Subject: Driverless stacker for our pallet stores

We run pallet stores for several mid-sized factories, and night shifts are hard to staff. We want a laser-guided stacker truck that fetches pallets, carries them and puts them into low racking without a driver. We expect to need 300 a year. It should be a solid middle-priced machine.

It must carry 1,400 kg with the load centre 600 mm from the fork heels, and lift to 3,000 mm. We would like the full load at the full height. Loads may sit 100 mm off centre. Our pallets are 1,000 mm wide and 1,200 mm deep, open at the bottom, with 100 mm of clear entry. They take forks 1,220 mm long and 180 mm wide, 570 mm over the outside.

With the forks down, the truck must stay within 1,050 mm width, 1,900 mm length and 2,500 mm height. It must turn within a radius of 1,350 mm, and our lifts allow 850 kg empty. Loaded, it should travel at 1 m/s or more and reach full height within 30 s.

The stores are dry and indoors, with concrete floors and sills up to 5 mm. Pallets stacked 2 m high line the aisles, and we won't put up reflectors. People walk there too, so ISO 3691-4 applies. While stacking it must stand a side slope of 3.5 %.

It runs on 24 V, works ten hours on a charge and recharges itself. If power fails, someone must be able to lower the load by hand.

Our own steel fabrication shop will build it. The volume won't pay for press dies or injection moulds, and the fitters have hand tools and one hoist.

**Design reasoning**

**Where the load stands**

The pallet decides the layout. A counterbalanced truck is the first idea, since it needs nothing under the load. With 1,220 mm of fork in 1,900 mm of length, the body has 680 mm. Even with its axle at the heels and all its mass at the nose, it needs 1,400 × 600 / 680 = 1,235 kg to balance, and I have 850. Legs outside the pallet need 1,000 mm plus two legs of about 80 mm, which breaks the 1,050 mm width. The pallets are open below, so the legs go under the forks.

The load centre then lies at y = 1,102 from the nose and the load wheels at y = 1,150, so the load is almost over them. They take 13.0 of its 13.7 kN. Each leg is an 80 × 60 mm S355 bar. With the load 100 mm off centre, one leg sees about 10.5 kN at its wheels, 719 mm behind the mast's foot block: 7.6 kN m / 48 cm³ = 158 MPa. The lowered forks clear the legs by 4 mm.

Ø80 rollers are all that fits there, so I put two in a rocking bogie on each leg. They rise into a window in the fork when the bogie tilts.

**Steering a vehicle with fixed rear wheels**

Two differential drive wheels in front would fight the fixed load rollers, because each axle line asks for its own turning centre. One steered drive wheel on the centreline, turning ±90°, agrees with them. It pivots the truck about the midpoint between the bogies, and the bumper corner sweeps 1,096 + 115 = 1,211 mm.

The wheel is Ø230 × 75 mm, behind a 24:1 gearbox and a 1.5 kW motor. Laden, 2,140 kg at 2 % rolling resistance asks 420 N × 0.115 m = 48 N m, against 105 rated. At 3,000 rpm it runs 1.5 m/s. Turning on the spot scrubs the tyre. Even with all the friction at its edges, that is 0.6 × 4.7 kN × 37.5 mm = 106 N m, against 145 N m from a 400 W servo through 28:1 and an 88/18 gear pair.

A caster on each side steadies the body. Rigid casters could lift the drive wheel off a hollow, so these are sprung: 2 × 60 N/mm × 13 mm × 30/49 = 955 N each. They rise 7.7 mm and drop 3 mm between steel stops. I estimate that this leaves the drive wheel 4.0 kN when empty.

Braking needs care, because the empty truck is short and tall. I estimate that its load rollers lift at 0.26 g with the forks down, but at 0.13 g at full height. One strong brake could tip it. I use two stages: 3.5 N m × 24 / 0.115 m = 730 N, or 0.10 g on 740 kg, and a second stage half a second later that brings it to 0.23 g. Rolling resistance adds 0.02 g to each. That makes 0.12 g against the 0.13, and 0.25 g against the 0.24 I estimate with the forks at 0.4 m, so the rollers could lift. Both brake torques must come down, and the laden stop be worked out again. With the forks above 0.4 m the truck is held to 0.3 m/s, from which the first stage alone stops it in 0.3 s when empty. Normal stops are a monitored ramp of 1 m/s².

**3,000 mm of lift within 2,500 mm of height**

A single-stage mast would stand well over 3 m. Three stages add rails, play and mass that I don't need. Two stages with a 1,456 mm stroke, doubled by chains, give 88 + 2 × 1,456 = 3,000 mm and a lowered mast of 2,106 mm.

One central cylinder would need a 50 mm bore, and its foot would stand in the opening through which the slewing ring enters from below. Two slim cylinders of 35 mm bore stand beside it. The rated 33 kN over 1,924 mm² is 17 MPa, and relief is at 19. A stay holds each barrel at z = 1,290. From there to the top of the extended rod is 2,125 mm, and even if all of it were 32 mm rod it would buckle only at 24 kN, against 18 at relief. That 1.3 is too thin under a raised load: rod and bore must grow, to a size worked out with the maker, with relief set lower to hold the push at 18 kN. The pump's flow and the tank must grow with them, to keep the lift within 30 s, and the tank's room under the battery is still to be checked.

At 58 mm/s the forks rise at 116 mm/s, so the full stroke takes 25 s. The pump motor is 3 kW.

The chains pull at y = 413 and the load hangs at 1,102, a moment of 9.5 kN m. Carriage rollers 380 mm apart turn it into 12.5 kN each, and the 110 × 40 × 12 mm inner rails see about 88 MPa, or 120 in one of them when the load sits 100 mm off centre. A load 100 mm off centre pushes sideways with 1.37 kN m / 0.38 m = 3.6 kN. Side rollers and two adjustable bronze pads take that.

Each fork heel carries 4.1 kN m, and one carries 6.2 when the load sits 100 mm off centre. I bend the face plate's feet round into the forks, so that no seam lies in the corner. At the seam, 58 mm further out, ribs and doublers alone then give 5.6 kN m / 34 cm³ = 165 MPa.

A raised load also tries to lean the frame sideways by lifting one leg against the other. A 60 mm thick tie joins the legs under the mast foot.

**Seeing over the pallets**

A lidar in the body would see only pallets. It sits on a fixed post, with its optics above 2,190 mm. Two laser scanners hang at the front corners, and a rubber edge wraps the front. Stop buttons are on the front and both sides. A 3D camera on the post looks forward and down.

**What the shop makes**

At 300 a year I stay mainly with laser-cut and folded plate, sawn bar and channel, turned pins and welding. Most load-bearing plate and bar is S355, and the body's sheet is S235, powder coated. The slewing ring needs a flat seat, so the 15 mm drive shelf is faced and bored after the low chassis is welded, and later seams there stay 200 mm off the centreline. The front cover and control deck are vacuum-formed ABS, which needs only a simple form. Drive, cylinders, power pack, battery, sensors and controllers are bought.

**Leads that move**

The motor's three power cores rise on the steering axis and twist. The thin brake and encoder leads lie in loose turns round the encoder. The carriage's 8 mm cable runs over a pulley of 64 mm radius, eight times its diameter. Hoses bend at 75 mm.

**Assembly and service**

The drive unit enters from below and its motors from above. The inner mast, cylinders and carriage are hoisted in from the top, and the screwed top beam closes the mast. They go in one at a time, so hand tools and one hoist are enough if its hook rises to 2,106 + 1,983 = 4,089 mm plus slings. Does yours? Then the chains are fed over the sheaves and pinned. Six screws free the hood and deck, and the battery slides out forwards on two guides. A hatch on the right covers the isolator, a charging socket and the knob for lowering by hand.

**Check against the brief**

- 1,400 kg at 3,000 mm: missed. The truck lifts 1,400 kg to 2.45 m and 1,000 kg above, and the safety controller enforces it. Stability sets this, and the cylinders, with only 1.3 against buckling at relief, aren't yet strong enough even for it. Is that, or less, enough for your top beams? If not, the legs must go outside the pallet, and the width grows past 1,160 mm, against the 1,050 you allow.
- Side slope of 3.5 %: missed. I estimate 4.0 % with 1,400 kg at 2.45 m, but only 3.5 % with 1,000 kg at the top, so there is no margin. A load of 1,400 kg that stands 100 mm off centre also moves the common centre of gravity 1,400 × 100 / 2,140 = 65 mm aside. At about 2.3 m up, that takes 2.8 % of the 4.0. The loads allowed at height must come down until the sum leaves a margin, also 100 mm off centre, and how far has to be worked out. The first vehicle goes on a tilt table, and the casters' travel must not grow.
- Load 100 mm off centre: met for the static stresses above, at most 165 MPa against a yield of 335 for S355 up to 60 mm thick; stability missed on the side slope. Fatigue at the welds of heels and legs isn't shown, and has to be worked out for your number of lifts.
- Pallet entry: met, with fork tops at 88 mm under the 100 mm of entry and forks to the given sizes. At the racking, the legs with their 80 mm rollers must pass under the lowest beam or into a pallet on the floor. Is that way free?
- Width, length, height: met at 951, 1,722 and 2,235 mm, against 1,050, 1,900 and 2,500.
- Turning radius: met at 1,211 mm of 1,350.
- Mass: met as drawn, at an estimated 740 kg of 850. The larger cylinders, pump, tank and scanners must stay within the 110 kg left.
- Speed and lift time: met by calculation, at 1.5 m/s with the forks below 0.4 m (0.3 m/s above) and 25 s, against 1 m/s and 30 s. For the larger cylinders and their pump, the lift time must be worked out again.
- Sills of 5 mm: missed from a standstill, otherwise to be tested. The casters rise 7.7 mm, which leaves 2.7 mm for tyre wear. But a laden start with the load rollers against a square edge asks about 4 kN, and the drive pushes 220 N m / 0.115 m = 1.9 kN, so the truck crosses sills on the move. The route map marks them, and the controller takes them at 0.5 m/s with the forks below 0.4 m. That brings 0.5 × 2,140 kg × 0.5² = 268 J, while each pair of rollers that climbs lifts some 14 kN by 2.5 mm, which takes 35 J. After stopping against a sill, the truck backs off 0.5 m and takes a run, which asks 2,140 × 0.25 + 420 = 955 N. If it stops with a narrow sill between the two rollers of a bogie, it can't back off so far. Its run is then 100 − 2 × 19 = 62 mm, less the sill's width, so it may stick there, and that is to be tested too.
- Navigation over 2 m pallets: the free view is met with the mast down, the navigation itself is still open. The raised inner mast shades part of the view behind. Without reflectors, the lidar steers by walls and columns above the pallets. Whether your stores show enough of them, also with the mast up, has to be worked out from a scan on site.
- Ten hours: to be tested. 24 V × 180 Ah allows 430 W on average, of which the electronics can take 180. The 250 W left must be set against your trips and lifts per hour, which I still need.
- Recharging itself: met on the truck's side by two contacts on the left wall, at 100 A. The dock is still to be designed.
- Lowering by hand: met by a valve on a pull cable. Four thumb screws hold the hatch over its knob, because a hex key may be missing.
- ISO 3691-4: not yet met, and to be tested. Cover behind the forks needs the closest look, since the scanners sit in front, and their safety rating must be settled with the supplier. A third scanner must watch there, all three rated to protect people; where it sees past a pallet, and whether one is enough, has to be worked out. Rated scanners are bulkier than the 56 mm cases drawn, so the recesses at the front corners must grow. If the ramp fails with a full load, the brake gives only 730 N / 2,140 kg = 0.03 g for half a second and 0.08 g after it, so the scanners' fields are set for that longer stop. From 1.5 m/s it takes 0.71 + 1.13 = 1.84 m, and more with the weaker brake, plus what the truck runs before the brake sets, which has to be worked out for the scanners chosen.
- 24 V supply, and no press dies or injection moulds: met.
- Middle price: not costed. Bought parts and shop hours must be priced before release.

The model below doesn't yet have the larger cylinders with their relief, pump and tank, the lower loads at height, the weaker brake, or the rated scanners with the third one and the larger recesses. I won't release it before the cylinders and their relief, the loads at height, the brake, the welds' fatigue, and the scanners and their fields are settled.

design.py (build123d, millimetres) builds the pieces and their assembly, and ends with product, the parts list, where each made piece names the folder of its shop programs. Its other words: bodies: what moves as one, the first standing still; joins: how the copies of a body hold; joints: a tree, each at 0 in the pose drawn; stops: copies that meet at the end of a range; couples: gears, screws, belts and cables; rolls: how it runs on the floor; springs: their two ends; cables: drawn only; order: each copy with the way it comes from, and how far; show: about six seconds of the product at work; along: threaded on before the wire is fixed; carries: the load of its use; yearly: how many are made in a year; spec: the ratings, loads, sizes and flows of such a product; drives: what moves each axis; tools: tool points with their payload; unit: two parts of one bought reducer or screw. Part 1 of 5:

FILE: design.py
"""Laser-guided stacker AGV for 1400 kg, with a two-stage mast for 3000 mm of lift.

x runs across, y from the bumper's nose to the fork tips, z up from the floor.
Plates are drawn lying flat, dimensioned from these datums, and are stood up in the assembly.
"""

import math
from functools import cache

from build123d import *


WIDTH, LENGTH = 951, 1722
SIDES = (1, -1)
UP, DOWN, FORE, AFT = (0, 0, 1), (0, 0, -1), (0, -1, 0), (0, 1, 0)
RIGHT, LEFT = (1, 0, 0), (-1, 0, 0)
CLEAR = {3: 3.4, 4: 4.5, 5: 5.5, 6: 6.6, 8: 9, 10: 11, 12: 13.5}  # ISO 273 medium
LEAD_IN = 0.5
GROMMET_HOLE, LID_GROMMET_HOLE, GLAND_HOLE = 11, 14, 20.5
PANEL_HOLE = 22.3  # IEC 60947-5-1 operators

# Body in plan: a shallow arc in front, two round corners
HALF, FRONT_Y, FRONT_R, FRONT_ANGLE, CORNER_R = 400, 90, 3000, 5, 80
WALL_T, SKIRT_TOP, WALL_TOP, SEAM = 5, 245, 1335, 1
WALL_FRONT, WALL_REAR, SKIRT_REAR, WALL_STEP = 191, 408, 439, (343, 386)
WALL_IN = HALF - WALL_T

# Base, bumper and scanner recesses
BASE_Z, BASE_T, BASE_SETBACK = 35, 8, 22
BASE_TOP = BASE_Z + BASE_T
BUMPER_REAR, BUMPER_R, BUMPER_W, BUMPER_H = 376, 115, 55, 23
BUMPER_SCREWS = [(s * x, y) for s in SIDES for x, y in ((110, 40), (330, 40), (436, 150), (436, 340))]
BUMPER_WAY = (56, 55)  # x, z: the lead passes the skirt behind the bumper, over the base plate
RECESS_TOP = 146
RECESS_FRONT = [(81, 102), (292, 116), (320, RECESS_TOP)]  # x, z
RECESS_SIDE = [(197, RECESS_TOP), (217, 114), (SKIRT_REAR, 84)]  # y, z
LINER_T, LINER_X = 4, 372
LINER_PATH = [(70, 96), (318, 121, 8), (LINER_X, 175, 8), (LINER_X, 430)]
RECESS_COVER, RECESS_SCREWS = (62, 84, 2), [(a * 24, b * 35) for a in SIDES for b in SIDES]
SCANNER_AT, SCANNER_TURN, SCANNER_W = (388, 114), 45, 56
SCANNER_SCREWS, SCANNER_WAY = [(-18, -14), (18, -14)], (0, 45)
VISOR_T, VISOR_W, VISOR_REACH, VISOR_DROOP = 3, 94, (58, 34, 46), 45
VISOR_CHEEK = [(-26, 0), (34, 0), (50, 40, 3), (-26, 18, 3)]  # y, and down the slope
STRIP_Z, STRIP_H, STRIP_X, STRIP_Y, STRIP_DEPTH = 198, 20, 284, 363, (-1.5, 8)
STRIP_ROOM = 1.3  # the slot takes a lens from the thickest sheet, and the glue fills the rest

# Hood: a black waisted cover over two blue corner panels
COVER_T, COVER_LAP, COVER_TOP = 4, 12, 1228
WAIST = [(362, 252), (240, 310, 600), (99, 425, 70), (99, 600, 2500), (141, 1060, 60), (338, COVER_TOP)]
BROW_Z, BROW_LEAN = 1092, 6.5  # a flat facet leans back from this height
STOP_RISE, DISH_D, DISH_RIM, DISH_SINK = 64, 66, 96, 7  # the stop button's dish, up the facet
BAR_Z, BAR_W, DOT_Z, DOT_D, LENS_T = (515, 910), 36, 991, 44, 5
BADGE = [(70, 294, 200), (140, 313, 12), (140, 365, 12)]
BADGE_T = 2
RIB_Z, RIB_T, RIB_W, RIB_TAIL = (330, 1060), 15, 14, (370, 388)
HOOD_SCREW_X, INSERT_HOLE, INSERT_L = sum(RIB_TAIL) / 2, (8, 16), 12.7  # for M6 heat-set inserts
CARRIER_W, CARRIER_T, CARRIER_Z = 56, 10, (490, 1035)
CARRIER_Y = FRONT_Y + COVER_T + 0.14
LIGHT_BOARD, BOARD_T = (48, 565), 1.6
LIGHT_BOARD_Z = CARRIER_Z[1] - LIGHT_BOARD[1]
LIGHT_PLUG_Z = LIGHT_BOARD_Z + 10
LIGHT_SCREWS = [(s * 19, z) for s in SIDES for z in (505, 680, 855, 1025)]

# Control deck: x across, v up the slope from its front edge
DECK_Y, DECK_Z, DECK_SLOPE, DECK_SINK = 106, 1233, 45, 6
DECK_HALF = HALF - 3
DECK_EDGE = [(346, 0, 70), (DECK_HALF, 66, 120), (DECK_HALF, 178, 20), (352, 200, 20), (116, 200, 15), (76, 160, 15), (76, 104, 6)]
DECK_WELL = [(335, 12, 40), (368, 60, 40), (368, 166, 20), (345, 187, 20), (121, 187, 20), (96, 160, 20), (96, 102, 15), (82, 88, 15)]
DISPLAY_AT, DISPLAY_SIZE, DISPLAY_HOLE = (-225, 99), (206, 146), (192, 132)
KEYS_AT, START_AT, SELECTOR_AT = [(141, 62), (215, 62)], (290, 62), (290, 130)
RESET_AT, BLANK_AT = (141, 130), (215, 130)
DECK_SCREW_Z, DECK_CHEEK_H = 1308, 30
DECK_REST_Y, DECK_REST_T, DECK_HOOK = 212, 5, 6  # a notch in each cheek hooks over a rest on the side wall
SIDE_STOP_AT = (271, 1259)
CHARGE_AT, CHARGE_BLOCK, CONTACT, CONTACT_PITCH, CONTACT_STUD = (297, 498), (138, 88, 10), (108, 24, 6), 52, -15
CHARGE_SCREWS = [(-58, 0), (58, 0)]
HATCH_AT, HATCH, HATCH_SCREWS = (256, 974), (92, 106, 1.5), [(a * 38, b * 45) for a in SIDES for b in SIDES]
RELEASE_AT, RELEASE_Z, RELEASE_LUG_T = (370, 280), 930, 5  # the knob that lowers the load by hand, behind the hatch

# Chassis
BULKHEAD_Y, BULKHEAD_T, WEB_T, DRIVE_BAY = 311, 5, 12, 132
BULKHEAD_FACE, WEB_FACE = BULKHEAD_Y - BULKHEAD_T, BULKHEAD_Y - WEB_T
SHELF_Z, SHELF_T = 295, 15
SHELF_TOP = SHELF_Z + SHELF_T
RING_SEAT_D, RING_SEAT_DEPTH, SEAM_FREE_X = 216, 1.5, 200  # the seat is faced after welding, and no later seam comes nearer than this
TRAY_Z, TRAY_T = 750, 6
TRAY_TOP = TRAY_Z + TRAY_T
LEDGE_Z, LEDGE_T, LEDGE_HALF, LEDGE_Y, LEDGE_HORN = 1197, 8, 108, 168, (66, 108)
TOP_PLATE_T, TOP_PLATE_Y, TOP_PLATE_LIP = 2, 246, 1366
FOOT_T, FOOT_REAR = 20, 436
FENDER_T, FENDER_REACH, FENDER_EAR = 2, 140, 160  # the guard round the slewing ring
LEG_W, LEG_H, LEG_Z, CHEEK_T = 80, 60, 18, 15
FOOT_Z = LEG_Z + LEG_H
FOOT_TOP = FOOT_Z + FOOT_T

# Wheels
WHEEL_D, WHEEL_W, CASTER_D, CASTER_W, ROLLER_D, ROLLER_W = 230, 75, 115, 55, 80, 54
BOGIE_Y, BOGIE_PITCH, PIVOT_D, AXLE_D = 1150, 100, 16, 20
LINK_L, LINK_H, LINK_T, LINK_GAP, BOGIE_ROCK = 190, 44, 10, 2, 7
BOGIE_Z, LEG_END = ROLLER_D / 2, BOGIE_Y - LINK_L / 2 - LINK_GAP
ROLLER_BEARING = (20, 47, 14)  # 6204
AXLE_G6, ROLLER_SPACER = AXLE_D - 0.02, (20.2, 26, ROLLER_W - 2 * ROLLER_BEARING[2])  # the standing axle slides through bearings and links
CASTER_X, CASTER_Y, CASTER_TRAIL, CASTER_H = 272, 210, 25, 161
CASTER_PLATE, CASTER_SHIM_T, SEAT_T, SEAT_X = (116, 104, 6), 2, 10, (200, 338)
CASTER_PIVOT, CASTER_SWING, CASTER_DROOP = (-24, 60), 9, 3.5  # the wheel drops 3 mm and rises 7.7, where its stop props the leaning vehicle
CASTER_SPRING_AT, CASTER_SPRING_Z, CASTER_SPRING_L, CASTER_SEAT_T = (45, 6), CASTER_PIVOT[1], 63, 6
CASTER_SCREWS = [(a * 47, b * 41) for a in SIDES for b in SIDES]
SEAT_Z = CASTER_H + 2 * CASTER_SHIM_T

# Drive unit
DRIVE_Y, AXLE_Z = 238, WHEEL_D / 2
MODULE, RING_TEETH, PINION_TEETH, BACKLASH = 3, 88, 18, 0.2
PINION_X = -MODULE * (RING_TEETH + PINION_TEETH) / 2
RING_Z, RING_H, RING_PILOT, RING_RACE, RING_PCD = 258, 32, 172, 212, (190, 232)
RING_WAY_D = MODULE * (RING_TEETH + 4)  # the ring passes the leg tie and the mast foot from below
FLANGE_Z, NECK_D, NECK_TOP, MOTOR_PCD = 234, 160, 324, 144
LAYSHAFT_X, HELICAL_RATIO, BEVEL_RATIO = 62, 4.8, 5
HUB_X, HUB_PCD, HUB_PILOT = 20, 86, 60
MOTOR_D, MOTOR_H, BRAKE_H = 125, 185, 42
STEER_PILOT, STEER_SHAFT, STEER_KEY = 64, 20, (6, 6, 22)  # key DIN 6885
WASHER_T = 4
STEER_SCREWS = [(a * 38, b * 38) for a in SIDES for b in SIDES]
FLANGE_SCREWS = [(RING_PCD[1] / 2 * math.cos(a), RING_PCD[1] / 2 * math.sin(a)) for a in map(math.radians, range(55, 306, 50))]
HOME_SWITCH_AT = (118, DRIVE_Y)
TERMINAL_BOX_Z, TERMINAL_BOX_H, CORES_R, RELEASE_TURN = 350, 60, 76, 43
ENCODER_D, ENCODER_H, LOOP_R, LOOP_PITCH, LOOP_TURNS = 58, 30, 44, 21, 1.5  # the thin leads lie round the encoder in loose turns
ARM_Z, ARM_T, ARM_W, ARM_HOLE, ARM_SCREWS = 690, 3, 56, 38, [(-14, 722), (14, 722)]  # holds the motor's leads on the steering axis

# Mast
MAST_X, MAST_TOP, STROKE = 362, 2106, 1456
OUTER, INNER = (120, 40, 12), (110, 40, 12)  # channels: depth, flange, wall
MAST_Y = BULKHEAD_Y + OUTER[0] / 2
RAIL_X = MAST_X - OUTER[1] - 4
TIE_Z, TIE_T, TIE_FRONT, BEAM_Z, BEAM_T = 102, 15, 398, 2085, 15
CROSS_TIE_H = 55  # stands on the lower tie, between the rails' rear flanges
RAIL_Z = TIE_Z + TIE_T
BEAM_SCREWS = [(x, s * 49) for x in (-6, -28) for s in SIDES]  # from the rail's back
CROSS_Y, CROSS_HALF, CROSS_H, CROSS_T, CROSS_EYE = 240, 355, 80, 10, (230, 2086, 20)
MAST_STOP_AT, MAST_STOP_L, MAST_STOP_OUT, UPRIGHT_HOLES, SPARE_HOLE = (28, 2065), 35, 7, [(41, 2027), (41, 1995)], 6
PAD_D, PAD_L, PAD_HOLE, PAD_PLAY = 25, 28, 12.2, 0.3  # the upper side guide, on the stop screw's tip
DOWN_SWITCH_AT, SWITCH_BRACKET_Y, SWITCH_BRACKET_T, FLAG = (-275, 1985), 303, 5, (36, 30, 5)  # tells that the mast is down
GUIDE_Z, GUIDE_W, GUIDE_PLAY = (170, 550), 20, 0.5
STUB_D, STUB_SPIGOT, STUB_COLLAR, STUB_L, SIDE_ROLLER, SIDE_PLAY = 50, 25, 5, 29, (24, 16), 0.2  # combined mast bearings
CYLINDER_X, CYLINDER_Y, BARREL_D, BORE_D, ROD_D, SPIGOT_D = 222, 365, 45, 35, 32, 20
BARREL_TOP, COLLAR_Z, COLLAR_T, STAY_Z, STAY_T, PORT_Z = 1920, 1850, 20, 1290, 10, 118
SHEAVE_Z, SHEAVE_R, SHEAVE_W, SHEAVE_BEARING = 2027, 48, 34, (25, 62, 25.4)  # bearing 3305
PULLEY_X, PULLEY_Y, PULLEY_Z, PULLEY_R, CARRIAGE_CABLE_D = -150, 353, 2012, 64, 8  # the cable bends at 8 diameters
SHEAVES_AT = [(s * CYLINDER_X, CYLINDER_Y, SHEAVE_Z) for s in SIDES] + [(PULLEY_X, PULLEY_Y, PULLEY_Z)]
YOKE_GAP, YOKE_T, YOKE_W, YOKE_Z, ROD_SEAT_T = 40, 10, 56, 1974, 15
SHEAVE_SHIM = (25.1, 35, 1)  # none to four of them fill a welded gap of 38 to 42
PIN_L, PIN_GROOVE, PIN_SCREW_L, DOG_POINT = 63, (21, 4.15), 20, (3.5, 2.5)  # diameter and length of groove and point
CHAIN_PITCH, CHAIN_H, CHAIN_W, CHAIN_LEAF, CHAIN_LINKS = 12.7, 12, 19, 2.08, 6  # leaf chain ISO 4347 LH0844
ANCHOR_Z, ANCHOR_L, ANCHOR_HEAD, ANCHOR_SLOT, ANCHOR_PIN_Z = (1804, 200), 130, (24, 34), (5.2, 14), 124
ANCHOR_PIN_D, ANCHOR_PIN_SEAT, SLOT_X = 5.08, 5.1, 4.4  # a slot each side of the middle takes two leaves of the inner link
MAST_SWITCH_AT = (302, 258)  # one in each rear web, beside the lower mast rollers; the inner mast leaves them at 0.4 m of fork height

# Carriage and forks
FORK_L, FORK_W, FORK_D, FORK_T, FORK_SPAN, FORK_TOP = 1220, 180, 70, 6, 570, 88
FORK_X, HEEL_Y = (FORK_SPAN - FORK_W) / 2, LENGTH - FORK_L
FORK_FLANGE, FORK_NOSE, FORK_WINDOW = 42, (150, 48), (86, 168)
FORK_RIB_X, FORK_RIB_T, FORK_RIB_END = 60, 10, (1520, 1620)
HEEL_R, HEEL_SEAM, DOUBLER_T, DOUBLER_END, DOUBLER_TOP = 20, 560, 15, 910, 430  # 4.2 kN m a fork: 90 MPa in the heel, 110 at the seam
TIP_T, TIP_H, TIP_SCREWS = 4, 36, [(-18, -30), (18, -30)]
TIP_GUSSET_X, TIP_GUSSET_T, TIP_SENSOR, TIP_SENSOR_BACK = 44, 6, (52, 34, 28), 12
FACE_T, BACK_Y, BACK_T, CHEEK_X = 6, 438, 8, RAIL_X - INNER[1] - 4
OVERRUN, CARRIAGE_LIFT = 25, 10  # room left over the carriage at full stroke, and under it over the lower tie
FACE_Y, CARRIAGE_TOP = HEEL_Y - FACE_T, BEAM_Z - STROKE - OVERRUN
LUG_Z, LUG_T, WIRE_AT, WIRE_LUG_Z = 250, 15, (60, 385), 590
PALLET_CAMERA_Z, PALLET_SWITCH_Z, JUNCTION_Z = 190, 138, 222
PALLET_CAMERA_SCREWS, JUNCTION_SCREWS, CABLE_LUG_Z = [(-46, 0), (46, 0)], [(-46, 0), (46, 0)], 270
JUNCTION, SPLITTER_AT = (78, 64, 38), (-226, 1297)  # a box at each end of the carriage's cable; the second is on the bulkhead
TENSION_X, TENSION_D, TENSION_WIRE, TENSION_L = PULLEY_X - 18, 16, 1.4, 160  # 90 long when free: 20 N, and it follows 45 mm of chain wear
EYE_HOLE, EYE_NOSE, EYE_SEAT = 6, 9, 5.7  # where the spring's ends hang
TENSION_AT = (TENSION_X, PULLEY_Y + PULLEY_R - (EYE_HOLE / 2 + EYE_NOSE) / 2, CABLE_LUG_Z + EYE_SEAT)
GRIP_L, GRIP_T = 60, 3
GRIP_Z = TENSION_AT[2] + TENSION_L + EYE_SEAT - GRIP_T

# Sensor post and head
POST_W, POST_D, POST_WALL, POST_R, POST_FRONT, POST_TOP = 140, 100, 4, 12, 184, 1906
POST_Y, POST_Z = POST_FRONT + POST_D / 2, LEDGE_Z + 2 * LEDGE_T
POST_SCREWS = [(s * 88, y) for s in SIDES for y in (186, 230)]
CAP_T, CAP_HALF, CAP_Y, CAP_WAY = 4, 92, (121, 304), (-40, 255)
HEAD_HALF, HEAD_T, HEAD_FRONT, HEAD_CREASE, HEAD_CHIN, HEAD_TOP = 88, 2, 82, 1999, 128, 2112
HEAD_Z, HEAD_BACK_T, LID_T = POST_TOP + CAP_T, 5, 4
HEAD_SCREWS = [(s * 60, y) for s in SIDES for y in (146, 170)]
HEAD_EAR_X, HEAD_TIES = 116, [(s * 104, z) for s in SIDES for z in (2040, 2092)]
TIE_HOLE, TIE_WASHER = 7, (5.3, 15, 1.2)  # wide holes take up what welding leaves
LAMP_AT, SOUND_SLOTS, SOUNDER_Z = (192, 1968), (50, 75, 100), 2010
LID_RAIL, LID_SCREWS_Y, GUARD_SCREWS_Y = (14, 8), (100, 220), (128, 192)
LIDAR_Y, LIDAR_W, LIDAR_TOP, LIDAR_PLATE_T, SPRING_L, SPRING_D = 147, 88, 2235, 4, 16, 12
LID_TOP, LID_WAY = HEAD_TOP + LID_T, (0, 222)
SPRING_FREE, SPRING_WIRE = 20, 1.6
LIDAR_Z = LID_TOP + SPRING_L + LIDAR_PLATE_T
LEVEL_SCREWS = [(a * 52, LIDAR_Y + b * 52) for a in SIDES for b in SIDES]
LIDAR_SCREWS = [(a * 30, b * 30) for a in SIDES for b in SIDES]
GUARD_Z, GUARD_KNEE, GUARD_TOP, GUARD_HALF, GUARD_Y = 2101, 2126, 2200, 80, (83, 228)
CAMERA_AT, CAMERA_TILT, CAMERA_W = (128, 1686), 39, 68
CAMERA_SCREWS = [(-18, -12), (18, -12)]
BRACKET_Z, BRACKET_SCREWS = (1635, 1736), [(s * 24, z) for s in SIDES for z in (1643, 1728)]
SPOT_Z, SPOT_SCREWS_X, SPOT_BODY, SPOT_AT, CHIN_WAY_UP = 1884, (-22, 22), (58, 44, 38), (6, 80), 18
ANTENNA_X, ANTENNA_Y, ANTENNA_Z, ANTENNA_L, ANTENNA_CLIP_Z, CLIP_T = 107, 240, 1412, 180, 1497, 3

# Battery, power pack and electrics
BATTERY, BATTERY_Y = (620, 180, 300), 212
BATTERY_SCREWS = [(a * 324, b * 30) for a in SIDES for b in SIDES]
PACK_AT, PACK_MOUNT_H = (255, 215), 15
PACK_SCREWS = [(-96, -60), (-96, 60), (96, -20), (96, 60)]
BATTERY_GUIDE_X, BATTERY_GUIDE_Y, BATTERY_GUIDE_W, BATTERY_GUIDE_T, BEAD_ROOM = 200, (137, 290), 20, 12, 7
TEE_AT, TEE_LEG, HOSE_D, HOSE_R, ELBOW = (165, 675), 35, 13, 75, (20, 22)  # hose EN 857 2SC DN6 and its least radius; fittings ISO 8434-1 10L
PANEL_T, EAR_T, EAR_W, SOCKET_H, SOCKET_DEPTH = 6, 4.5, 12, 8, 6
PANEL_Y = BULKHEAD_FACE - PANEL_T
POWER_UNITS = {  # x, z, width, height, depth
    "Traction drive": (-291, 432, 146, 140, 55),
    "Steering drive": (-291, 566, 146, 84, 40),
    "Pump controller": (90, 692, 116, 84, 50),
    "Main contactor": (-200, 692, 76, 70, 60),
    "Main fuse": (-326, 692, 100, 60, 28),
    "Fuse box": (-95, 692, 124, 84, 40),
    "Converter": (-150, 602, 116, 80, 32),
}
CONTROL_UNITS = {
    "Navigation controller": (-236, 1185, 216, 135, 75),
    "Ethernet switch": (-58, 1122, 108, 40, 55),
    "Wireless client": (58, 1122, 108, 40, 45),
    "Safety controller": (180, 1180, 124, 110, 75),
}
POWER_SCREWS = [(-356, 512), (-226, 512), (-356, 630), (-226, 630), (135, 642)]
CONTROL_SCREWS = [(-356, 1106), (356, 1106), (-356, 1215), (240, 1245)]
OUTPUT_BOARD, OUTPUT_BOARD_AT, STANDOFF_L = (100, 90), (298, 1175), 12
OUTPUT_SCREWS = [(a * 45, b * 40) for a in SIDES for b in SIDES]
OUTPUT_CHANNELS = ("left lamp", "right lamp", "spot", "light board", "left tape", "right tape")
OUTPUT_PLUGS = {"computer": (-32, 30), "inputs": (0, 30), "supply": (30, 30), "safety": (-32, 14), "switch": (-32, -2), "sounder": (32, -32),
                **{name: (9 * k - 27, -32) for k, name in enumerate(OUTPUT_CHANNELS)}}
TRAY_WAY = (360, 250, 42, 98, 16)  # cable ways beside the battery: x, y, width, length, corner
SHELF_WAY, SHELF_WAY_D = (355, 235), 25
TIE_RAIL, TIE_RAIL_Y, TIE_RAILS_Z, CROSS_RAILS_AT = (28, 280, 3), 205, (506, 906), (170, 1084)  # slotted strips that the looms are tied to
GLAND_Y, FALL_Y = PULLEY_Y - PULLEY_R, PULLEY_Y + PULLEY_R  # the carriage's cable hangs plumb from its pulley
WIRE_ENCODER_Z, WIRE_ENCODER_SCREWS = 420, [(-42, 0), (42, 0)]


# ---------------------------------------------------------------- sketching and placing


def rounded(corners, closed=True):
    """A face (or an open wire) through corners (x, y) or (x, y, radius)."""
    points, runs = [Vector(c[0], c[1]) for c in corners], []
    for k, (corner, here) in enumerate(zip(corners, points)):
        if len(corner) < 3:
            runs.append([here])
            continue
        back, on = (points[k - 1] - here).normalized(), (points[(k + 1) % len(points)] - here).normalized()
        half, r = math.acos(back.dot(on)) / 2, corner[2]
        reach = r / math.tan(half)
        runs.append([here + back * reach, here + (back + on).normalized() * (r / math.sin(half) - r), here + on * reach])
    edges = []
    for run, following in zip(runs, runs[1:] + (runs[:1] if closed else [])):
        if len(run) == 3:
            edges.append(Edge.make_three_point_arc(*run))
        edges.append(Edge.make_line(run[-1], following[0]))
    if not closed:
        return Wire(edges)
    face = Face(Wire(edges))
    return face if face.normal_at().Z > 0 else -face


def flipped(corners):
    return [(-c[0], *c[1:]) for c in reversed(corners)]


def both_sides(half):
    return half + flipped(half)


def inset(corners, d, closed=False):
    """The corners moved d to the left of their direction; radii follow."""
    points, moved = [Vector(c[0], c[1]) for c in corners], []
    for k, (corner, here) in enumerate(zip(corners, points)):
        come, go = here - points[k - 1], points[(k + 1) % len(points)] - here
        come, go = (come if closed or k else go).normalized(), (go if closed or k < len(points) - 1 else come).normalized()
        shift = Vector(-come.Y - go.Y, come.X + go.X) * (d / (1 + come.dot(go)))
        radius = [corner[2] - (d if come.cross(go).Z > 0 else -d)] if len(corner) == 3 else []
        moved.append((here.X + shift.X, here.Y + shift.Y, *radius))
    return moved


def folded(path, t):
    """Section of a bent sheet that lies t to the left of the path."""
    return rounded(path + inset(path, t)[::-1])


def plan(depth=0, rear=SKIRT_REAR):
    """The body's outline from the left rear round the front, depth inside its skin."""
    angle = math.radians(FRONT_ANGLE)
    apex = FRONT_Y - FRONT_R * (1 / math.cos(angle) - 1)
    right = [(HALF, apex + HALF * math.tan(angle), CORNER_R), (HALF, rear)]
    return inset(flipped(right) + [(0, apex, FRONT_R)] + right, depth)


def wrapped(depth, blank):
    """The faces that a blank cuts from the body's skin, facing outward."""
    skin = Shell.extrude(rounded(plan(depth, SKIRT_REAR + 1), closed=False), (0, 0, MAST_TOP))
    faces = [f for face in skin.faces() if (cut := face.intersect(blank)) for f in cut.faces()]
    return [f if f.normal_at().dot(f.center() - Vector(0, BULKHEAD_Y, f.center().Z)) > 0 else -f for f in faces]


def holes(spots, d):
    with Locations(*spots):
        Circle(d / 2, mode=Mode.SUBTRACT)


def window(at, w, h, r):
    with Locations(at):
        RectangleRounded(w, h, r, mode=Mode.SUBTRACT)


def bore(at, way, d, depth):
    """A round hole from a point along a direction."""
    add(Solid.make_cylinder(d / 2, depth, Plane(at, z_dir=way)), mode=Mode.SUBTRACT)


def boss(at, way, d, length):
    add(Solid.make_cylinder(d / 2, length, Plane(at, z_dir=way)))


def block(at, w, d, h, r=0, mode=Mode.ADD):
    """A block standing on a point, its upright edges rounded."""
    with BuildSketch(Plane(at), mode=Mode.PRIVATE) as base:
        RectangleRounded(w, d, r) if r else Rectangle(w, d)
    extrude(base.sketch, h, mode=mode)


def turned(profile, plane=Plane.XZ, mode=Mode.ADD):
    """Revolves corners (radius, height) about the plane's upright axis."""
    revolve(plane * rounded(profile), Axis(plane.origin, plane.y_dir), mode=mode)


def shifted(spots, by):
    return [(x + by[0], y + by[1]) for x, y in spots]


def circle_of(count, pcd, start=0):
    angles = [math.radians(start + 360 * k / count) for k in range(count)]
    return [(pcd / 2 * math.cos(a), pcd / 2 * math.sin(a)) for a in angles]


def aim(at, way, x_way=None):
    return Plane(at, x_dir=x_way, z_dir=way).location


def across(y):
    """Stands a plate across the vehicle with its rear face at y."""
    return aim((0, y, 0), FORE, RIGHT)


def along(x):
    """Stands a plate lengthwise with its left face at x."""
    return aim((x, 0, 0), RIGHT, AFT)


def pair(x, t):
    """Two lengthwise plates of thickness t, their outer faces at x and -x."""
    return [along(x - t), along(-x)]


def outward(side, x, y, z):
    return aim((side * x, y, z), (side, 0, 0), (0, side, 0))


DECK = Pos(0, DECK_Y, DECK_Z) * Rot(DECK_SLOPE, 0, 0)
BROW = Pos(0, BROW_Z) * Rot(-BROW_LEAN, 0, 0)  # on the front cover, which is drawn lying face up
DISH_FLOOR = BROW * Pos(0, STOP_RISE, -DISH_SINK)
DISH = across(FRONT_Y) * DISH_FLOOR
LINER_MIDDLE = (BASE_TOP + RECESS_TOP - VISOR_T) / 2
FACET = aim(((LINER_PATH[1][0] + LINER_X) / 2, (LINER_PATH[1][1] + LINER_PATH[2][1]) / 2, 0), (1, -1, 0), (1, 1, 0))  # on the liner, behind the scanner
CAMERA = Pos(0, *CAMERA_AT) * Rot(90 + CAMERA_TILT, 0, 0)
CHIN_LEAN = math.degrees(math.atan2(HEAD_CHIN - HEAD_FRONT, HEAD_CREASE - HEAD_Z))
CHIN_WAY = Pos(0, HEAD_CHIN, HEAD_Z) * Rot(90 + CHIN_LEAN, 0, 0) * Pos(0, CHIN_WAY_UP)  # on the head's chin, looking out: the spot lamp's lead goes in here


def under_deck(y, gap=0):
    """Height of the deck's underside above y, less a gap."""
    slope = math.radians(DECK_SLOPE)
    return DECK_Z + (y - DECK_Y) * math.tan(slope) - (COVER_T + gap) / math.cos(slope)


# ---------------------------------------------------------------- hood and deck


def cover_body(depth):
    """The solid behind the front cover's face, or behind its inside at depth = its thickness."""
    with BuildPart() as body:
        with BuildSketch(Plane((0, SKIRT_TOP - 40, FRONT_Y), x_dir=(1, 0, 0), z_dir=(0, 1, 0))):
            add(rounded(plan(depth, WALL_FRONT + 10)))
        extrude(amount=COVER_TOP - SKIRT_TOP + 80)
        split(bisect_by=Plane(BROW).offset(-depth), keep=Keep.BOTTOM)
        dish = inset([(DISH_RIM, DISH_SINK), (DISH_RIM / 2, DISH_SINK, 20), (DISH_D / 2, 0, 8), (0, 0)], depth)
        turned([*dish[1:], (0, 30), (DISH_RIM / 2 + 6, 30), (DISH_RIM / 2 + 6, DISH_SINK - depth)], Plane(DISH_FLOOR * Rot(90, 0, 0)), Mode.SUBTRACT)
    return body.part


def cover_outline():
    """The front cover seen from ahead, with its openings."""
    with BuildSketch() as outline:
        add(rounded(both_sides([(WAIST[0][0], SKIRT_TOP + SEAM), *WAIST])))
        with Locations((0, sum(BAR_Z) / 2)):
            SlotOverall(BAR_Z[1] - BAR_Z[0] + 1, BAR_W + 1, rotation=90, mode=Mode.SUBTRACT)
        holes([(0, DOT_Z)], DOT_D + 1)
        holes([(0, (DISH_FLOOR * Pos(0, 0, -COVER_T / 2)).position.Y)], PANEL_HOLE + 0.5)
    return outline.sketch


def make_front_cover():
    with BuildPart() as cover:
        add(cover_body(0))
        add(cover_body(COVER_T), mode=Mode.SUBTRACT)
        extrude(cover_outline(), WALL_FRONT, both=True, mode=Mode.INTERSECT)
    return cover.part


def make_right_corner_panel():
    tail = SIDE_STOP_AT[0] - 22
    with BuildPart(mode=Mode.PRIVATE) as blank:
        with BuildSketch(Plane.XZ):
            edge = inset(WAIST[1:], COVER_LAP)
            add(rounded([(WAIST[0][0] - 16, SKIRT_TOP + SEAM), (HALF, SKIRT_TOP + SEAM), (HALF, WALL_TOP + 60),
                         (edge[-1][0], WALL_TOP + 60), *edge[:0:-1], (WAIST[1][0] - 6, WAIST[1][1] - 10, WAIST[1][2])]))
        extrude(amount=-tail)
        with BuildSketch(Plane.YZ):
            rear = WALL_FRONT - SEAM
            Polygon((0, 0), (rear, 0), (rear, under_deck(rear, 18)), (tail, under_deck(tail, 18)), (tail, under_deck(tail, 17)),
                    (tail - 12, under_deck(tail - 12, SEAM / 2)), (0, under_deck(0, SEAM / 2)), align=None)
        extrude(amount=HALF, mode=Mode.INTERSECT)
    with BuildPart() as panel:
        thicken(wrapped(COVER_T, blank.part), -COVER_T)
    return panel.part


def make_left_corner_panel():
    with BuildPart() as panel:
        add(mirror(make_right_corner_panel(), Plane.YZ, mode=Mode.PRIVATE))
    return panel.part


def make_badge():
    with BuildPart(mode=Mode.PRIVATE) as blank:
        with BuildSketch(Plane.XZ):
            add(rounded(both_sides(BADGE)))
        extrude(amount=-WALL_FRONT)
    with BuildPart() as badge:
        thicken(wrapped(0, blank.part), BADGE_T)
    return badge.part


def make_bar_lens():
    with BuildPart() as lens:
        with BuildSketch():
            SlotOverall(BAR_Z[1] - BAR_Z[0], BAR_W, rotation=90)
        extrude(amount=LENS_T)
    return lens.part


def make_dot_lens():
    with BuildPart() as lens:
        with BuildSketch():
            Circle(DOT_D / 2)
        extrude(amount=LENS_T)
    return lens.part


def corner_band(outer, inner, start, end):
    """A band round the right front corner between two depths, from x = start to y = end."""
    with BuildSketch() as band:
        add(folded(plan(outer, end), inner - outer))
        with Locations((start, 0)):
            Rectangle(HALF, LENGTH, align=Align.MIN, mode=Mode.INTERSECT)
    return band.sketch


def make_corner_lens():
    with BuildPart() as lens:
        extrude(corner_band(*STRIP_DEPTH, STRIP_X + 0.5, STRIP_Y - 0.5), STRIP_H / 2, both=True)
    return lens.part


def deck_body(depth):
    """The solid under the deck's face, or under its inside at depth = its thickness."""
    rim = inset(both_sides(DECK_WELL), -depth * math.tan(math.radians(22.5)), closed=True)
    with BuildPart() as body:
        block((0, DECK_EDGE[3][1] / 2, -16), 2 * HALF + 80, DECK_EDGE[3][1] + 80, 16 - depth)
        mouth, floor = Pos(0, 0, -depth) * rounded(rim), Pos(0, 0, -depth - DECK_SINK) * rounded(inset(rim, DECK_SINK, closed=True))
        loft([mouth, floor], ruled=True, mode=Mode.SUBTRACT)
    return body.part


def deck_outline():
    with BuildSketch() as outline:
        add(rounded(both_sides(DECK_EDGE)))
        window(DISPLAY_AT, *DISPLAY_HOLE, 5)
        holes([*KEYS_AT, START_AT, SELECTOR_AT, RESET_AT, BLANK_AT], PANEL_HOLE)
    return outline.sketch


def make_deck():
    with BuildPart() as deck:
        add(deck_body(0))
        add(deck_body(COVER_T), mode=Mode.SUBTRACT)
        extrude(deck_outline(), 20, both=True, mode=Mode.INTERSECT)
    return deck.part


# ---------------------------------------------------------------- skirt, walls and bumper


SKIRT_WAY = Pos(0, FRONT_Y + FRONT_R, BUMPER_WAY[1]) * Rot(0, 0, math.degrees(math.asin(BUMPER_WAY[0] / FRONT_R))) * across(WALL_T - FRONT_R)  # inside the skirt, looking out


def make_skirt():
    with BuildPart(mode=Mode.PRIVATE) as blank:
        block((0, SKIRT_REAR / 2, BASE_TOP), WIDTH, SKIRT_REAR, SKIRT_TOP - BASE_TOP)
        front = [(RECESS_FRONT[0][0], 0), (*RECESS_FRONT[0], 6), *RECESS_FRONT[1:], (WIDTH, RECESS_TOP), (WIDTH, 0)]
        with BuildSketch(Plane.XZ):
            add([rounded(front), rounded(flipped(front))])
        extrude(amount=-RECESS_SIDE[0][0], mode=Mode.SUBTRACT)
        with BuildSketch(Plane.YZ):
            Polygon((RECESS_SIDE[0][0], 0), (SKIRT_REAR, 0), *RECESS_SIDE[::-1], align=None)
        extrude(amount=WIDTH, both=True, mode=Mode.SUBTRACT)
        for side in SIDES:
            block((side * (STRIP_X + HALF / 2), STRIP_Y / 2, STRIP_Z - 0.1), HALF, STRIP_Y, STRIP_H + STRIP_ROOM, mode=Mode.SUBTRACT)
    with BuildPart() as skirt:
        thicken(wrapped(0, blank.part), -WALL_T)
        way = Plane(SKIRT_WAY)
        bore(way.origin - way.z_dir, way.z_dir, GROMMET_HOLE, WALL_T + 2)
    return skirt.part


def make_recess_liner():
    with BuildPart() as liner:
        with BuildSketch():
            add(folded(LINER_PATH, LINER_T))
        extrude(amount=LINER_MIDDLE - BASE_TOP, both=True)
        with BuildSketch(Plane(FACET)):
            RectangleRounded(RECESS_COVER[0] - 22, RECESS_COVER[1] - 30, 8)
            with Locations(*RECESS_SCREWS):
                Circle(2)
        extrude(amount=-LINER_T, mode=Mode.SUBTRACT)
    return liner.part


def make_recess_cover():
    """Shuts the window through which the caster is looked at."""
    with BuildPart() as cover:
        with BuildSketch():
            RectangleRounded(*RECESS_COVER[:2], 4)
            holes(RECESS_SCREWS, CLEAR[4])
        extrude(amount=RECESS_COVER[2])
    return cover.part


def make_scanner_visor():
    """A roof with a lip in front and a sloping cheek on each side."""
    (back, knee, tip), (front, _), (rear, _) = VISOR_REACH, *VISOR_CHEEK[:2]
    slope = Pos(VISOR_W / 2, 0) * Rot(0, VISOR_DROOP, 0)
    root = (slope * Pos(VISOR_T, 0)).position
    with BuildPart() as visor:
        with BuildSketch(Plane.YZ):
            add(folded([(back, 0), (-knee, 0, 2 * VISOR_T), (-tip, knee - tip)], VISOR_T))
        extrude(amount=VISOR_W / 2 - 2 * VISOR_T, both=True)
        with BuildSketch(Plane.XZ.offset(-front)):
            right = [(root.X, root.Z), (VISOR_W / 2, 0, 2 * VISOR_T)]
            add(folded(right + flipped(right), VISOR_T))
        extrude(amount=front - rear)
        with BuildSketch(Plane(slope)):
            add(rounded([(max(down, VISOR_T), y, *r) for y, down, *r in VISOR_CHEEK]))
        mirror(extrude(amount=-VISOR_T), Plane.YZ)
        for x, y in SCANNER_SCREWS:
            bore((x, y, 0), DOWN, CLEAR[4], VISOR_T)
        bore((*SCANNER_WAY, 0), DOWN, GROMMET_HOLE, VISOR_T)
    return visor.part


def side_wall_outline():
    crest = WALL_FRONT + WALL_TOP - under_deck(WALL_FRONT, 19)
    with BuildSketch() as outline:
        Polygon((WALL_FRONT, SKIRT_TOP), (SKIRT_REAR, SKIRT_TOP), (SKIRT_REAR, WALL_STEP[0]), (WALL_REAR, WALL_STEP[1]),
                (WALL_REAR, WALL_TOP), (crest, WALL_TOP), (WALL_FRONT, under_deck(WALL_FRONT, 19)), align=None)
        holes([SIDE_STOP_AT], PANEL_HOLE)
    return outline.sketch


def make_right_side_wall():
    with BuildPart() as wall:
        with BuildSketch():
            add(side_wall_outline())
            window(HATCH_AT, 70, 70, 8)
            holes(shifted(HATCH_SCREWS, HATCH_AT), 4)
        extrude(amount=WALL_T)
    return wall.part


CONTACTS_AT = [(0, CONTACT_PITCH / 2), (0, -CONTACT_PITCH / 2)]
CONTACT_STUDS = shifted(CONTACTS_AT, (CONTACT_STUD, 0))


def make_left_side_wall():
    with BuildPart() as wall:
        with BuildSketch():
            add(side_wall_outline())
            holes(shifted(CONTACT_STUDS, CHARGE_AT), 28)
            holes(shifted(CHARGE_SCREWS, CHARGE_AT), 5)
        extrude(amount=WALL_T)
    return wall.part


def make_hatch():
    """Covers the battery's isolator, its socket for charging by hand, and the knob that lowers the load."""
    with BuildPart() as hatch:
        with BuildSketch():
            RectangleRounded(*HATCH[:2], 6)
            holes(HATCH_SCREWS, CLEAR[4])
        extrude(amount=HATCH[2])
    return hatch.part


CONTACT_SINK = 3
CONTACT_SLEEVE = (8.4, 12, CHARGE_BLOCK[2] - CONTACT_SINK)  # the stud is tightened on it, not on the plastic


def make_contact_block():
    with BuildPart() as insulator:
        block((0, 0, 0), *CHARGE_BLOCK, 8)
        for x, y in CONTACTS_AT:
            block((x, y, CHARGE_BLOCK[2] - CONTACT_SINK), CONTACT[0] + 0.4, CONTACT[1] + 0.4, CONTACT_SINK, 4, Mode.SUBTRACT)
        for x, y in CONTACT_STUDS:
            bore((x, y, 0), UP, CONTACT_SLEEVE[1] + 0.2, CHARGE_BLOCK[2])
        for x, y in CHARGE_SCREWS:
            bore((x, y, 0), UP, CLEAR[5], CHARGE_BLOCK[2])
            bore((x, y, CHARGE_BLOCK[2]), DOWN, 10, 5)
    return insulator.part


def make_contact_plate():
    with BuildPart() as plate:
        block((0, 0, 0), *CONTACT, 5)
        with Locations((CONTACT_STUD, 0, CONTACT[2])):
            CounterSinkHole(CLEAR[8] / 2, 1.12 * 8, counter_sink_angle=90)
    return plate.part


def bumper_path(depth=0):
    right = [(WIDTH / 2, 0, BUMPER_R), (WIDTH / 2, BUMPER_REAR)]
    return inset(flipped(right) + right, depth)


def make_base_plate():
    with BuildPart() as plate:
        with BuildSketch():
            right = [c[:2] for c in inset(LINER_PATH, LINER_T)[:-1]] + [(LINER_X - LINER_T, BUMPER_REAR - 4)]
            outer = bumper_path(BASE_SETBACK)
            ends = [(outer[-1][0], BUMPER_REAR - 4, 6)]
            add(rounded(flipped(ends) + outer[1:-1] + ends + right[::-1] + flipped(right)[::-1]))
            holes(BUMPER_SCREWS, CLEAR[5])
        extrude(amount=BASE_T)
    return plate.part


def make_bumper_edge():
    with BuildPart() as edge:
        with BuildSketch():
            add(folded(bumper_path(), BUMPER_W))
        extrude(amount=BUMPER_H)
        rims = edge.edges().group_by(Axis.Z)
        fillet([e for e in rims[0] + rims[-1] if e.distance_to(rounded(bumper_path(BUMPER_W), closed=False)) > BUMPER_W - 1], 10)
        for x, y in BUMPER_SCREWS:
            bore((x, y, 0), UP, 5, 12)
    return edge.part


# ---------------------------------------------------------------- outer mast


def channel(size, length):
    """A mast channel with its back on y = 0 and its flanges toward +y."""
    depth, flange, wall = size
    with BuildPart() as rail:
        with BuildSketch():
            Rectangle(depth, flange, align=(Align.CENTER, Align.MIN))
            with Locations((0, wall)):
                Rectangle(depth - 2 * wall, flange, align=(Align.CENTER, Align.MIN), mode=Mode.SUBTRACT)
        extrude(amount=length)
    return rail.part


def upright(side):
    with BuildPart() as rail:
        add(channel(OUTER, MAST_TOP - FOOT_TOP))
        bore((side * MAST_STOP_AT[0], 0, MAST_STOP_AT[1] - FOOT_TOP), AFT, 12, OUTER[2])
        for x, z in UPRIGHT_HOLES:
            bore((side * x, 0, z - FOOT_TOP), AFT, SPARE_HOLE, OUTER[2])
    return rail.part


def make_right_upright():
    return upright(1)


def make_left_upright():
    return upright(-1)


def make_crossmember():
    with BuildPart() as member:
        with BuildSketch():
            right = [(CROSS_HALF, 0, 2.2 * CROSS_T), (CROSS_HALF, BULKHEAD_Y - CROSS_Y)]
            add(folded(flipped(right) + right, CROSS_T))
        extrude(amount=-CROSS_H)
        for side in SIDES:
            bore((side * CROSS_EYE[0], 0, CROSS_EYE[1] - MAST_TOP), AFT, CROSS_EYE[2], CROSS_T)
        for x, z in HEAD_TIES:
            bore((x, 0, z - MAST_TOP), AFT, 5, CROSS_T)
    return member.part


def make_switch_bracket():
    """Hangs from the crossmember's left end; the switch is set in its slot."""
    (x, z), root, under = DOWN_SWITCH_AT, CROSS_T - CROSS_HALF, MAST_TOP - CROSS_H
    with BuildPart() as bracket:
        with BuildSketch():
            add(rounded([(root, under + 34), (root, under + 4), (x - 14, under + 4, 4), (x - 14, z - 35, 6), (x + 14, z - 35, 6), (x + 14, under + 34, 6)]))
            with Locations(DOWN_SWITCH_AT):
                SlotOverall(50, 12.5, rotation=90, mode=Mode.SUBTRACT)
        extrude(amount=SWITCH_BRACKET_T)
    return bracket.part


def make_mast_flag():
    with BuildPart() as flag:
        block((0, 0, 0), *FLAG, 2)
    return flag.part


def make_inner_rail():
    length = BEAM_Z - RAIL_Z
    with BuildPart() as rail:
        add(channel(INNER, length))
        for z in GUIDE_Z:
            bore((0, 0, z - RAIL_Z), AFT, STUB_SPIGOT, INNER[2])
        for x, y in BEAM_SCREWS:
            bore((y, -x, length), DOWN, 6, 14)
    return rail.part


# ---------------------------------------------------------------- forks


def make_fork():
    """Origin: the middle of the tip's top edge."""
    length, half = LENGTH - HEEL_SEAM, FORK_W / 2
    with BuildPart() as fork:
        with BuildSketch(Plane.XZ.offset(FORK_NOSE[1])):
            right = [(half, -FORK_FLANGE), (half, 0, 8 + FORK_T)]
            add(folded(right + flipped(right), FORK_T))
        extrude(amount=length - FORK_NOSE[1])
        with BuildSketch():
            add(rounded(both_sides([(FORK_NOSE[0] / 2, -FORK_NOSE[1]), (FORK_NOSE[0] / 2, 0, 6)])))
        extrude(amount=-FORK_T)
        block((0, BOGIE_Y - LENGTH, -FORK_T), *FORK_WINDOW, FORK_T, 12, Mode.SUBTRACT)
        with Locations(*TIP_SCREWS):
            CounterSinkHole(CLEAR[5] / 2, 1.12 * 5, counter_sink_angle=90)
    return fork.part


def make_tip_guard():
    """Welded under the fork's nose. Its edges lead a pallet's blocks past the fork's shoulders at 20 degrees; the sensor looks through its slot."""
    lip, back = FORK_NOSE[0] / 2, 0.5 - FORK_NOSE[1]
    with BuildPart() as guard:
        with BuildSketch(Plane.YZ):
            add(folded([(0, -TIP_H), (0, 0, 2 * TIP_T), (back, 0)], TIP_T))
        extrude(amount=FORK_W / 2, both=True)
        with BuildSketch():
            add(rounded(both_sides([(FORK_W / 2, back), (lip, -2 * TIP_T), (lip, 0)])))
        extrude(amount=-TIP_H, mode=Mode.INTERSECT)
        for x, y in TIP_SCREWS:
            bore((x, y, 0), DOWN, CLEAR[5], TIP_T)
        with BuildSketch(Plane.XZ):
            with Locations((0, -23)):
                SlotOverall(30, 10)
        extrude(amount=TIP_T, mode=Mode.SUBTRACT)
    return guard.part


def make_tip_gusset():
    """Stands beside the sensor and backs the guard's lip"""
    back = 4 - FORK_NOSE[1]
    with BuildPart() as gusset:
        with BuildSketch():
            Polygon((back, -TIP_T), (back, -2 * TIP_T), (-3 * TIP_T, -TIP_H), (-TIP_T, -TIP_H), (-TIP_T, -2 * TIP_T), (-2 * TIP_T, -TIP_T), align=None)
        extrude(amount=TIP_GUSSET_T)
    return gusset.part


# ---------------------------------------------------------------- sensor post and head

POST_TAPS = BRACKET_SCREWS + [(x, SPOT_Z) for x in SPOT_SCREWS_X]
CAMERA_WAY, POST_WAY_D = (0, CAMERA_AT[1]), 16


def make_post():
    with BuildPart() as post:
        with BuildSketch():
            RectangleRounded(POST_W, POST_D, POST_R)
            RectangleRounded(POST_W - 2 * POST_WALL, POST_D - 2 * POST_WALL, POST_R - POST_WALL, mode=Mode.SUBTRACT)
        extrude(amount=POST_TOP - POST_Z)
        for spots, d in ((POST_TAPS, 4), ([CAMERA_WAY], POST_WAY_D)):
            for x, z in spots:
                bore((x, -POST_D / 2, z - POST_Z), AFT, d, POST_WALL)
        for side in SIDES:
            bore((side * POST_W / 2, ANTENNA_Y - POST_Y, ANTENNA_Z - POST_Z), (-side, 0, 0), 12, POST_WALL)
    return post.part


HEAD_WAY = (0, 208)


def make_post_cap():
    with BuildPart() as cap:
        with BuildSketch():
            add(rounded(both_sides([(CAP_HALF, CAP_Y[0], 8), (CAP_HALF, CAP_Y[1], 8)])))
            window(HEAD_WAY, 70, 30, 12)
            holes(HEAD_SCREWS, 4)
            holes([CAP_WAY], LID_GROMMET_HOLE)
        extrude(amount=CAP_T)
    return cap.part


def make_antenna_clip():
    reach = ANTENNA_X - POST_W / 2
    with BuildPart() as clip:
        with BuildSketch():
            add(rounded([(-reach, -14), (12, -14, 6), (12, 14, 6), (-reach, 14)]))
            with Locations((12, 0)):
                SlotCenterToCenter(24, 11, mode=Mode.SUBTRACT)
        extrude(amount=CLIP_T)
    return clip.part

HEAD_PROFILE = [(HEAD_FRONT, HEAD_TOP), (HEAD_FRONT, HEAD_CREASE, 2 * HEAD_T), (HEAD_CHIN, HEAD_Z, 2 * HEAD_T), (CROSS_Y - HEAD_BACK_T, HEAD_Z)]


def make_head_shell():
    with BuildPart() as shell:
        with BuildSketch(Plane.YZ):
            add(folded(HEAD_PROFILE, HEAD_T))
        extrude(amount=HEAD_HALF - HEAD_T, both=True)
        block((*HEAD_WAY, HEAD_Z), 70, 30, HEAD_T, 12, Mode.SUBTRACT)
        for x, y in HEAD_SCREWS:
            bore((x, y, HEAD_Z), UP, CLEAR[4], HEAD_T)
        bore(CHIN_WAY.position, -CHIN_WAY.z_axis.direction, GROMMET_HOLE, HEAD_T)
    return shell.part


def make_head_side():
    with BuildPart() as side:
        with BuildSketch():
            ear, under = CROSS_Y - HEAD_BACK_T, MAST_TOP - CROSS_H
            add(rounded([*HEAD_PROFILE[:3], (CROSS_Y, HEAD_Z, 14), (CROSS_Y, under), (ear, under), (ear, HEAD_TOP)]))
            holes([LAMP_AT], PANEL_HOLE)
            holes([(y, HEAD_TOP - LID_RAIL[1] / 2) for y in GUARD_SCREWS_Y], CLEAR[4])
            for r in SOUND_SLOTS:
                with BuildLine(mode=Mode.PRIVATE) as arc:
                    CenterArc((LAMP_AT[0] + 12, LAMP_AT[1]), r, 90, 58)
                SlotArc(arc.edge(), 5, mode=Mode.SUBTRACT)
        extrude(amount=HEAD_T)
    return side.part


def make_head_lid():
    with BuildPart() as lid:
        with BuildSketch():
            add(rounded(both_sides([(HEAD_HALF, HEAD_FRONT, 2), (HEAD_HALF, CROSS_Y, 2)])))
            holes(LEVEL_SCREWS, 4)
            holes([(s * (HEAD_HALF - HEAD_T - LID_RAIL[0] / 2), y) for s in SIDES for y in LID_SCREWS_Y], CLEAR[4])
            holes([LID_WAY], LID_GROMMET_HOLE)
        extrude(amount=LID_T)
    return lid.part


def make_lidar_plate():
    with BuildPart() as plate:
        with BuildSketch():
            RectangleRounded(122, 122, 8)
            holes(shifted(LEVEL_SCREWS, (0, -LIDAR_Y)) + LIDAR_SCREWS, CLEAR[4])
        extrude(amount=LIDAR_PLATE_T)
    return plate.part


def make_levelling_spring():
    with BuildPart() as spring:
        turned([(SPRING_D / 2 - SPRING_WIRE, 0), (SPRING_D / 2, 0), (SPRING_D / 2, SPRING_L), (SPRING_D / 2 - SPRING_WIRE, SPRING_L)])
    return spring.part


def make_lidar_guard():
    outside, (front, rear) = HEAD_HALF + HEAD_T, GUARD_Y
    with BuildPart() as guard:
        with BuildSketch(Plane.XZ.offset(-front)):
            right = [(outside, GUARD_Z), (outside, GUARD_KNEE, 2 * HEAD_T), (GUARD_HALF, GUARD_TOP, 12)]
            add(folded(right + flipped(right), HEAD_T))
        extrude(amount=front - rear)
        with BuildSketch(Plane.YZ):
            Polygon((front, GUARD_Z), (rear, GUARD_Z), (rear, GUARD_KNEE + 4), (rear - 18, GUARD_TOP - 14), (rear - 18, GUARD_TOP),
                    (front + 6, GUARD_TOP), (front + 6, GUARD_TOP - 14), (front, GUARD_KNEE + 4), align=None)
            holes([(y, HEAD_TOP - LID_RAIL[1] / 2) for y in GUARD_SCREWS_Y], CLEAR[4])
            with Locations(*[(148 + 24 * k, 2158) for k in range(3)]):
                SlotOverall(42, 10, rotation=70, mode=Mode.SUBTRACT)
        extrude(amount=outside, both=True, mode=Mode.INTERSECT)
        block((0, LIDAR_Y + 35, GUARD_TOP - HEAD_T), 116, 168, HEAD_T, 12, Mode.SUBTRACT)
    return guard.part


def make_camera_hood():
    """The camera looks along +z; the hood's roof lies at +y."""
    half, roof, front, back, drop = CAMERA_W / 2 + HEAD_T, 45, 57, -32, -35
    with BuildPart() as hood:
        with BuildSketch(Plane.XY.offset(back)):
            right = [(half, drop), (half, roof, 2 * HEAD_T)]
            add(folded(right + flipped(right), HEAD_T))
        extrude(amount=front - back)
        with BuildSketch(Plane.YZ):
            add(rounded([(drop, back, 4), (roof, back), (roof, front), (roof - 8, front), (drop, front - 6, 4)]))
            holes(CAMERA_SCREWS, CLEAR[4])
        extrude(amount=half, both=True, mode=Mode.INTERSECT)
    return hood.part


def camera_screws():
    """Where the camera's screws lie in the vehicle: y, z."""
    return [((at := (CAMERA * Pos(0, u, w)).position).Y, at.Z) for u, w in CAMERA_SCREWS]


def make_camera_bracket():
    half = CAMERA_W / 2 + 2 * HEAD_T
    with BuildPart() as bracket:
        with BuildSketch(Plane.XY.offset(BRACKET_Z[0])):
            right = [(half, CAMERA_AT[0] - 14), (half, POST_FRONT, 2 * HEAD_T)]
            add(folded(right + flipped(right), HEAD_T))
        extrude(amount=BRACKET_Z[1] - BRACKET_Z[0])
        for y, z in camera_screws():
            bore((-half, y, z), RIGHT, CLEAR[4], 2 * half)
        for x, z in BRACKET_SCREWS:
            bore((x, POST_FRONT, z), FORE, CLEAR[4], HEAD_T)
        bore((0, POST_FRONT, CAMERA_WAY[1]), FORE, POST_WAY_D, HEAD_T)
    return bracket.part


def make_navigation_lidar():
    body, top = 58, LIDAR_TOP - LIDAR_Z
    with BuildPart() as lidar:
        block((0, 0, 0), LIDAR_W, LIDAR_W, body, 10)
        turned([(0, body), (33, body), (38, body + 10, 20), (41, top - 9), (43, top - 9), (43, top, 3), (0, top)])
        boss((0, LIDAR_W / 2, 22), AFT, 16, 8)
        for x, y in LIDAR_SCREWS:
            bore((x, y, 0), UP, 4, 10)
    return lidar.part


def make_corner_scanner():
    """Hangs head down from z = 0."""
    with BuildPart() as scanner:
        block((0, 0, -56), SCANNER_W, SCANNER_W, 56, 8)
        block((0, 0, -48), SCANNER_W + 2, SCANNER_W + 2, 4, 9)  # the joint of case and optics
        turned([(0, -56), (0, -88), (26, -88, 2), (26, -82), (23, -82), (21, -56)])
        for x, y in SCANNER_SCREWS:
            bore((x, y, 0), DOWN, 4, 10)
    return scanner.part


def make_obstacle_camera():
    with BuildPart() as camera:
        block((0, 0, -28), CAMERA_W, 66, 44, 4)
        turned([(0, 16), (24, 16), (24, 44, 22), (0, 44)])
        for side in SIDES:
            for y, z in CAMERA_SCREWS:
                bore((side * CAMERA_W / 2, y, z), (-side, 0, 0), 4, 10)
    return camera.part


def make_spot_lamp():
    """In a yoke on its foot, which lies on z = 0; it throws a spot on the floor ahead."""
    (width, height, depth), (rise, reach) = SPOT_BODY, SPOT_AT
    beam, yoke = Plane((0, rise, reach), x_dir=RIGHT, z_dir=(0, -1, 1)), reach - 32
    with BuildPart() as lamp:
        with BuildSketch(beam):
            RectangleRounded(width, height, 12)
        extrude(amount=depth / 2, both=True)
        fillet(lamp.faces().sort_by(Axis(beam.origin, beam.z_dir))[0].edges(), 8)
        with BuildSketch(beam.offset(depth / 2)):
            RectangleRounded(width - 8, height - 8, 8)
        extrude(amount=-2, mode=Mode.SUBTRACT)
        block((0, 0, 0), 60, 26, 3, 4)
        block((0, 0, 3), 22, 16, yoke - 3, 3)
        block((0, rise / 2, yoke), width + 6, 22, 3)
        for side in SIDES:
            block((side * (width + 3) / 2, rise / 2, yoke), 3, 22, reach - yoke + 7)
            boss((side * width / 2, rise, reach), (side, 0, 0), 9, 6)
        for x in SPOT_SCREWS_X:
            bore((x, 0, 0), UP, CLEAR[4], 3)
    return lamp.part


def make_antenna():
    """Its stem passes the post's wall along -z; the whip stands along +y."""
    reach = ANTENNA_X - POST_W / 2
    with BuildPart() as antenna:
        turned([(0, -10), (6, -10), (6, 0), (10, 0), (10, 8), (5, 10), (5, reach), (0, reach)])
        turned([(0, -8), (5.2, -8, 2), (5.2, 90), (4, ANTENNA_L, 3), (0, ANTENNA_L)], Plane((0, 0, reach)))
    return antenna.part


def operator(head):
    """A 22 mm panel device: the panel's face is z = 0, the contacts lie behind its thread."""
    with BuildPart() as device:
        turned([(0, -42), (9.5, -42), (9.5, -18), (11, -18), (11, 0), *head])
    return device.part


def make_stop_button():
    return operator([(14, 0), (14, 16), (20, 18), (20, 32, 6), (0, 33)])


def make_stop_collar():
    with BuildPart() as collar:
        turned([(11.2, 0), (30, 0), (30, 3, 1), (18, 9), (14.5, 9), (14.5, 2), (11.2, 2)])
    return collar.part


def make_key_switch():
    with BuildPart() as switch:
        add(operator([(15, 0), (15, 14, 2), (0, 14)]))
        with BuildSketch(Plane.YZ):
            with Locations((0, 24)):
                RectangleRounded(22, 24, 7)
            holes([(0, 29)], 5)
        extrude(amount=1.2, both=True)
    return switch.part


def make_spare_key():
    """Hangs plumb from a ring in the key's bow."""
    with BuildPart() as key:
        with Locations((0, -10.8, 29)):
            Torus(9, 0.6)
        with BuildSketch(Plane.YZ):
            with Locations(Pos(-19.8, 29) * Rot(0, 0, -DECK_SLOPE)):
                add(rounded(both_sides([(2.5, -32, 1), (2.5, -11), (7, -11, 3), (7, 3, 5)])))
        extrude(amount=1, both=True)
    return key.part


def make_start_button():
    return operator([(15, 0), (15, 9, 2), (11, 9), (11, 7), (0, 7)])
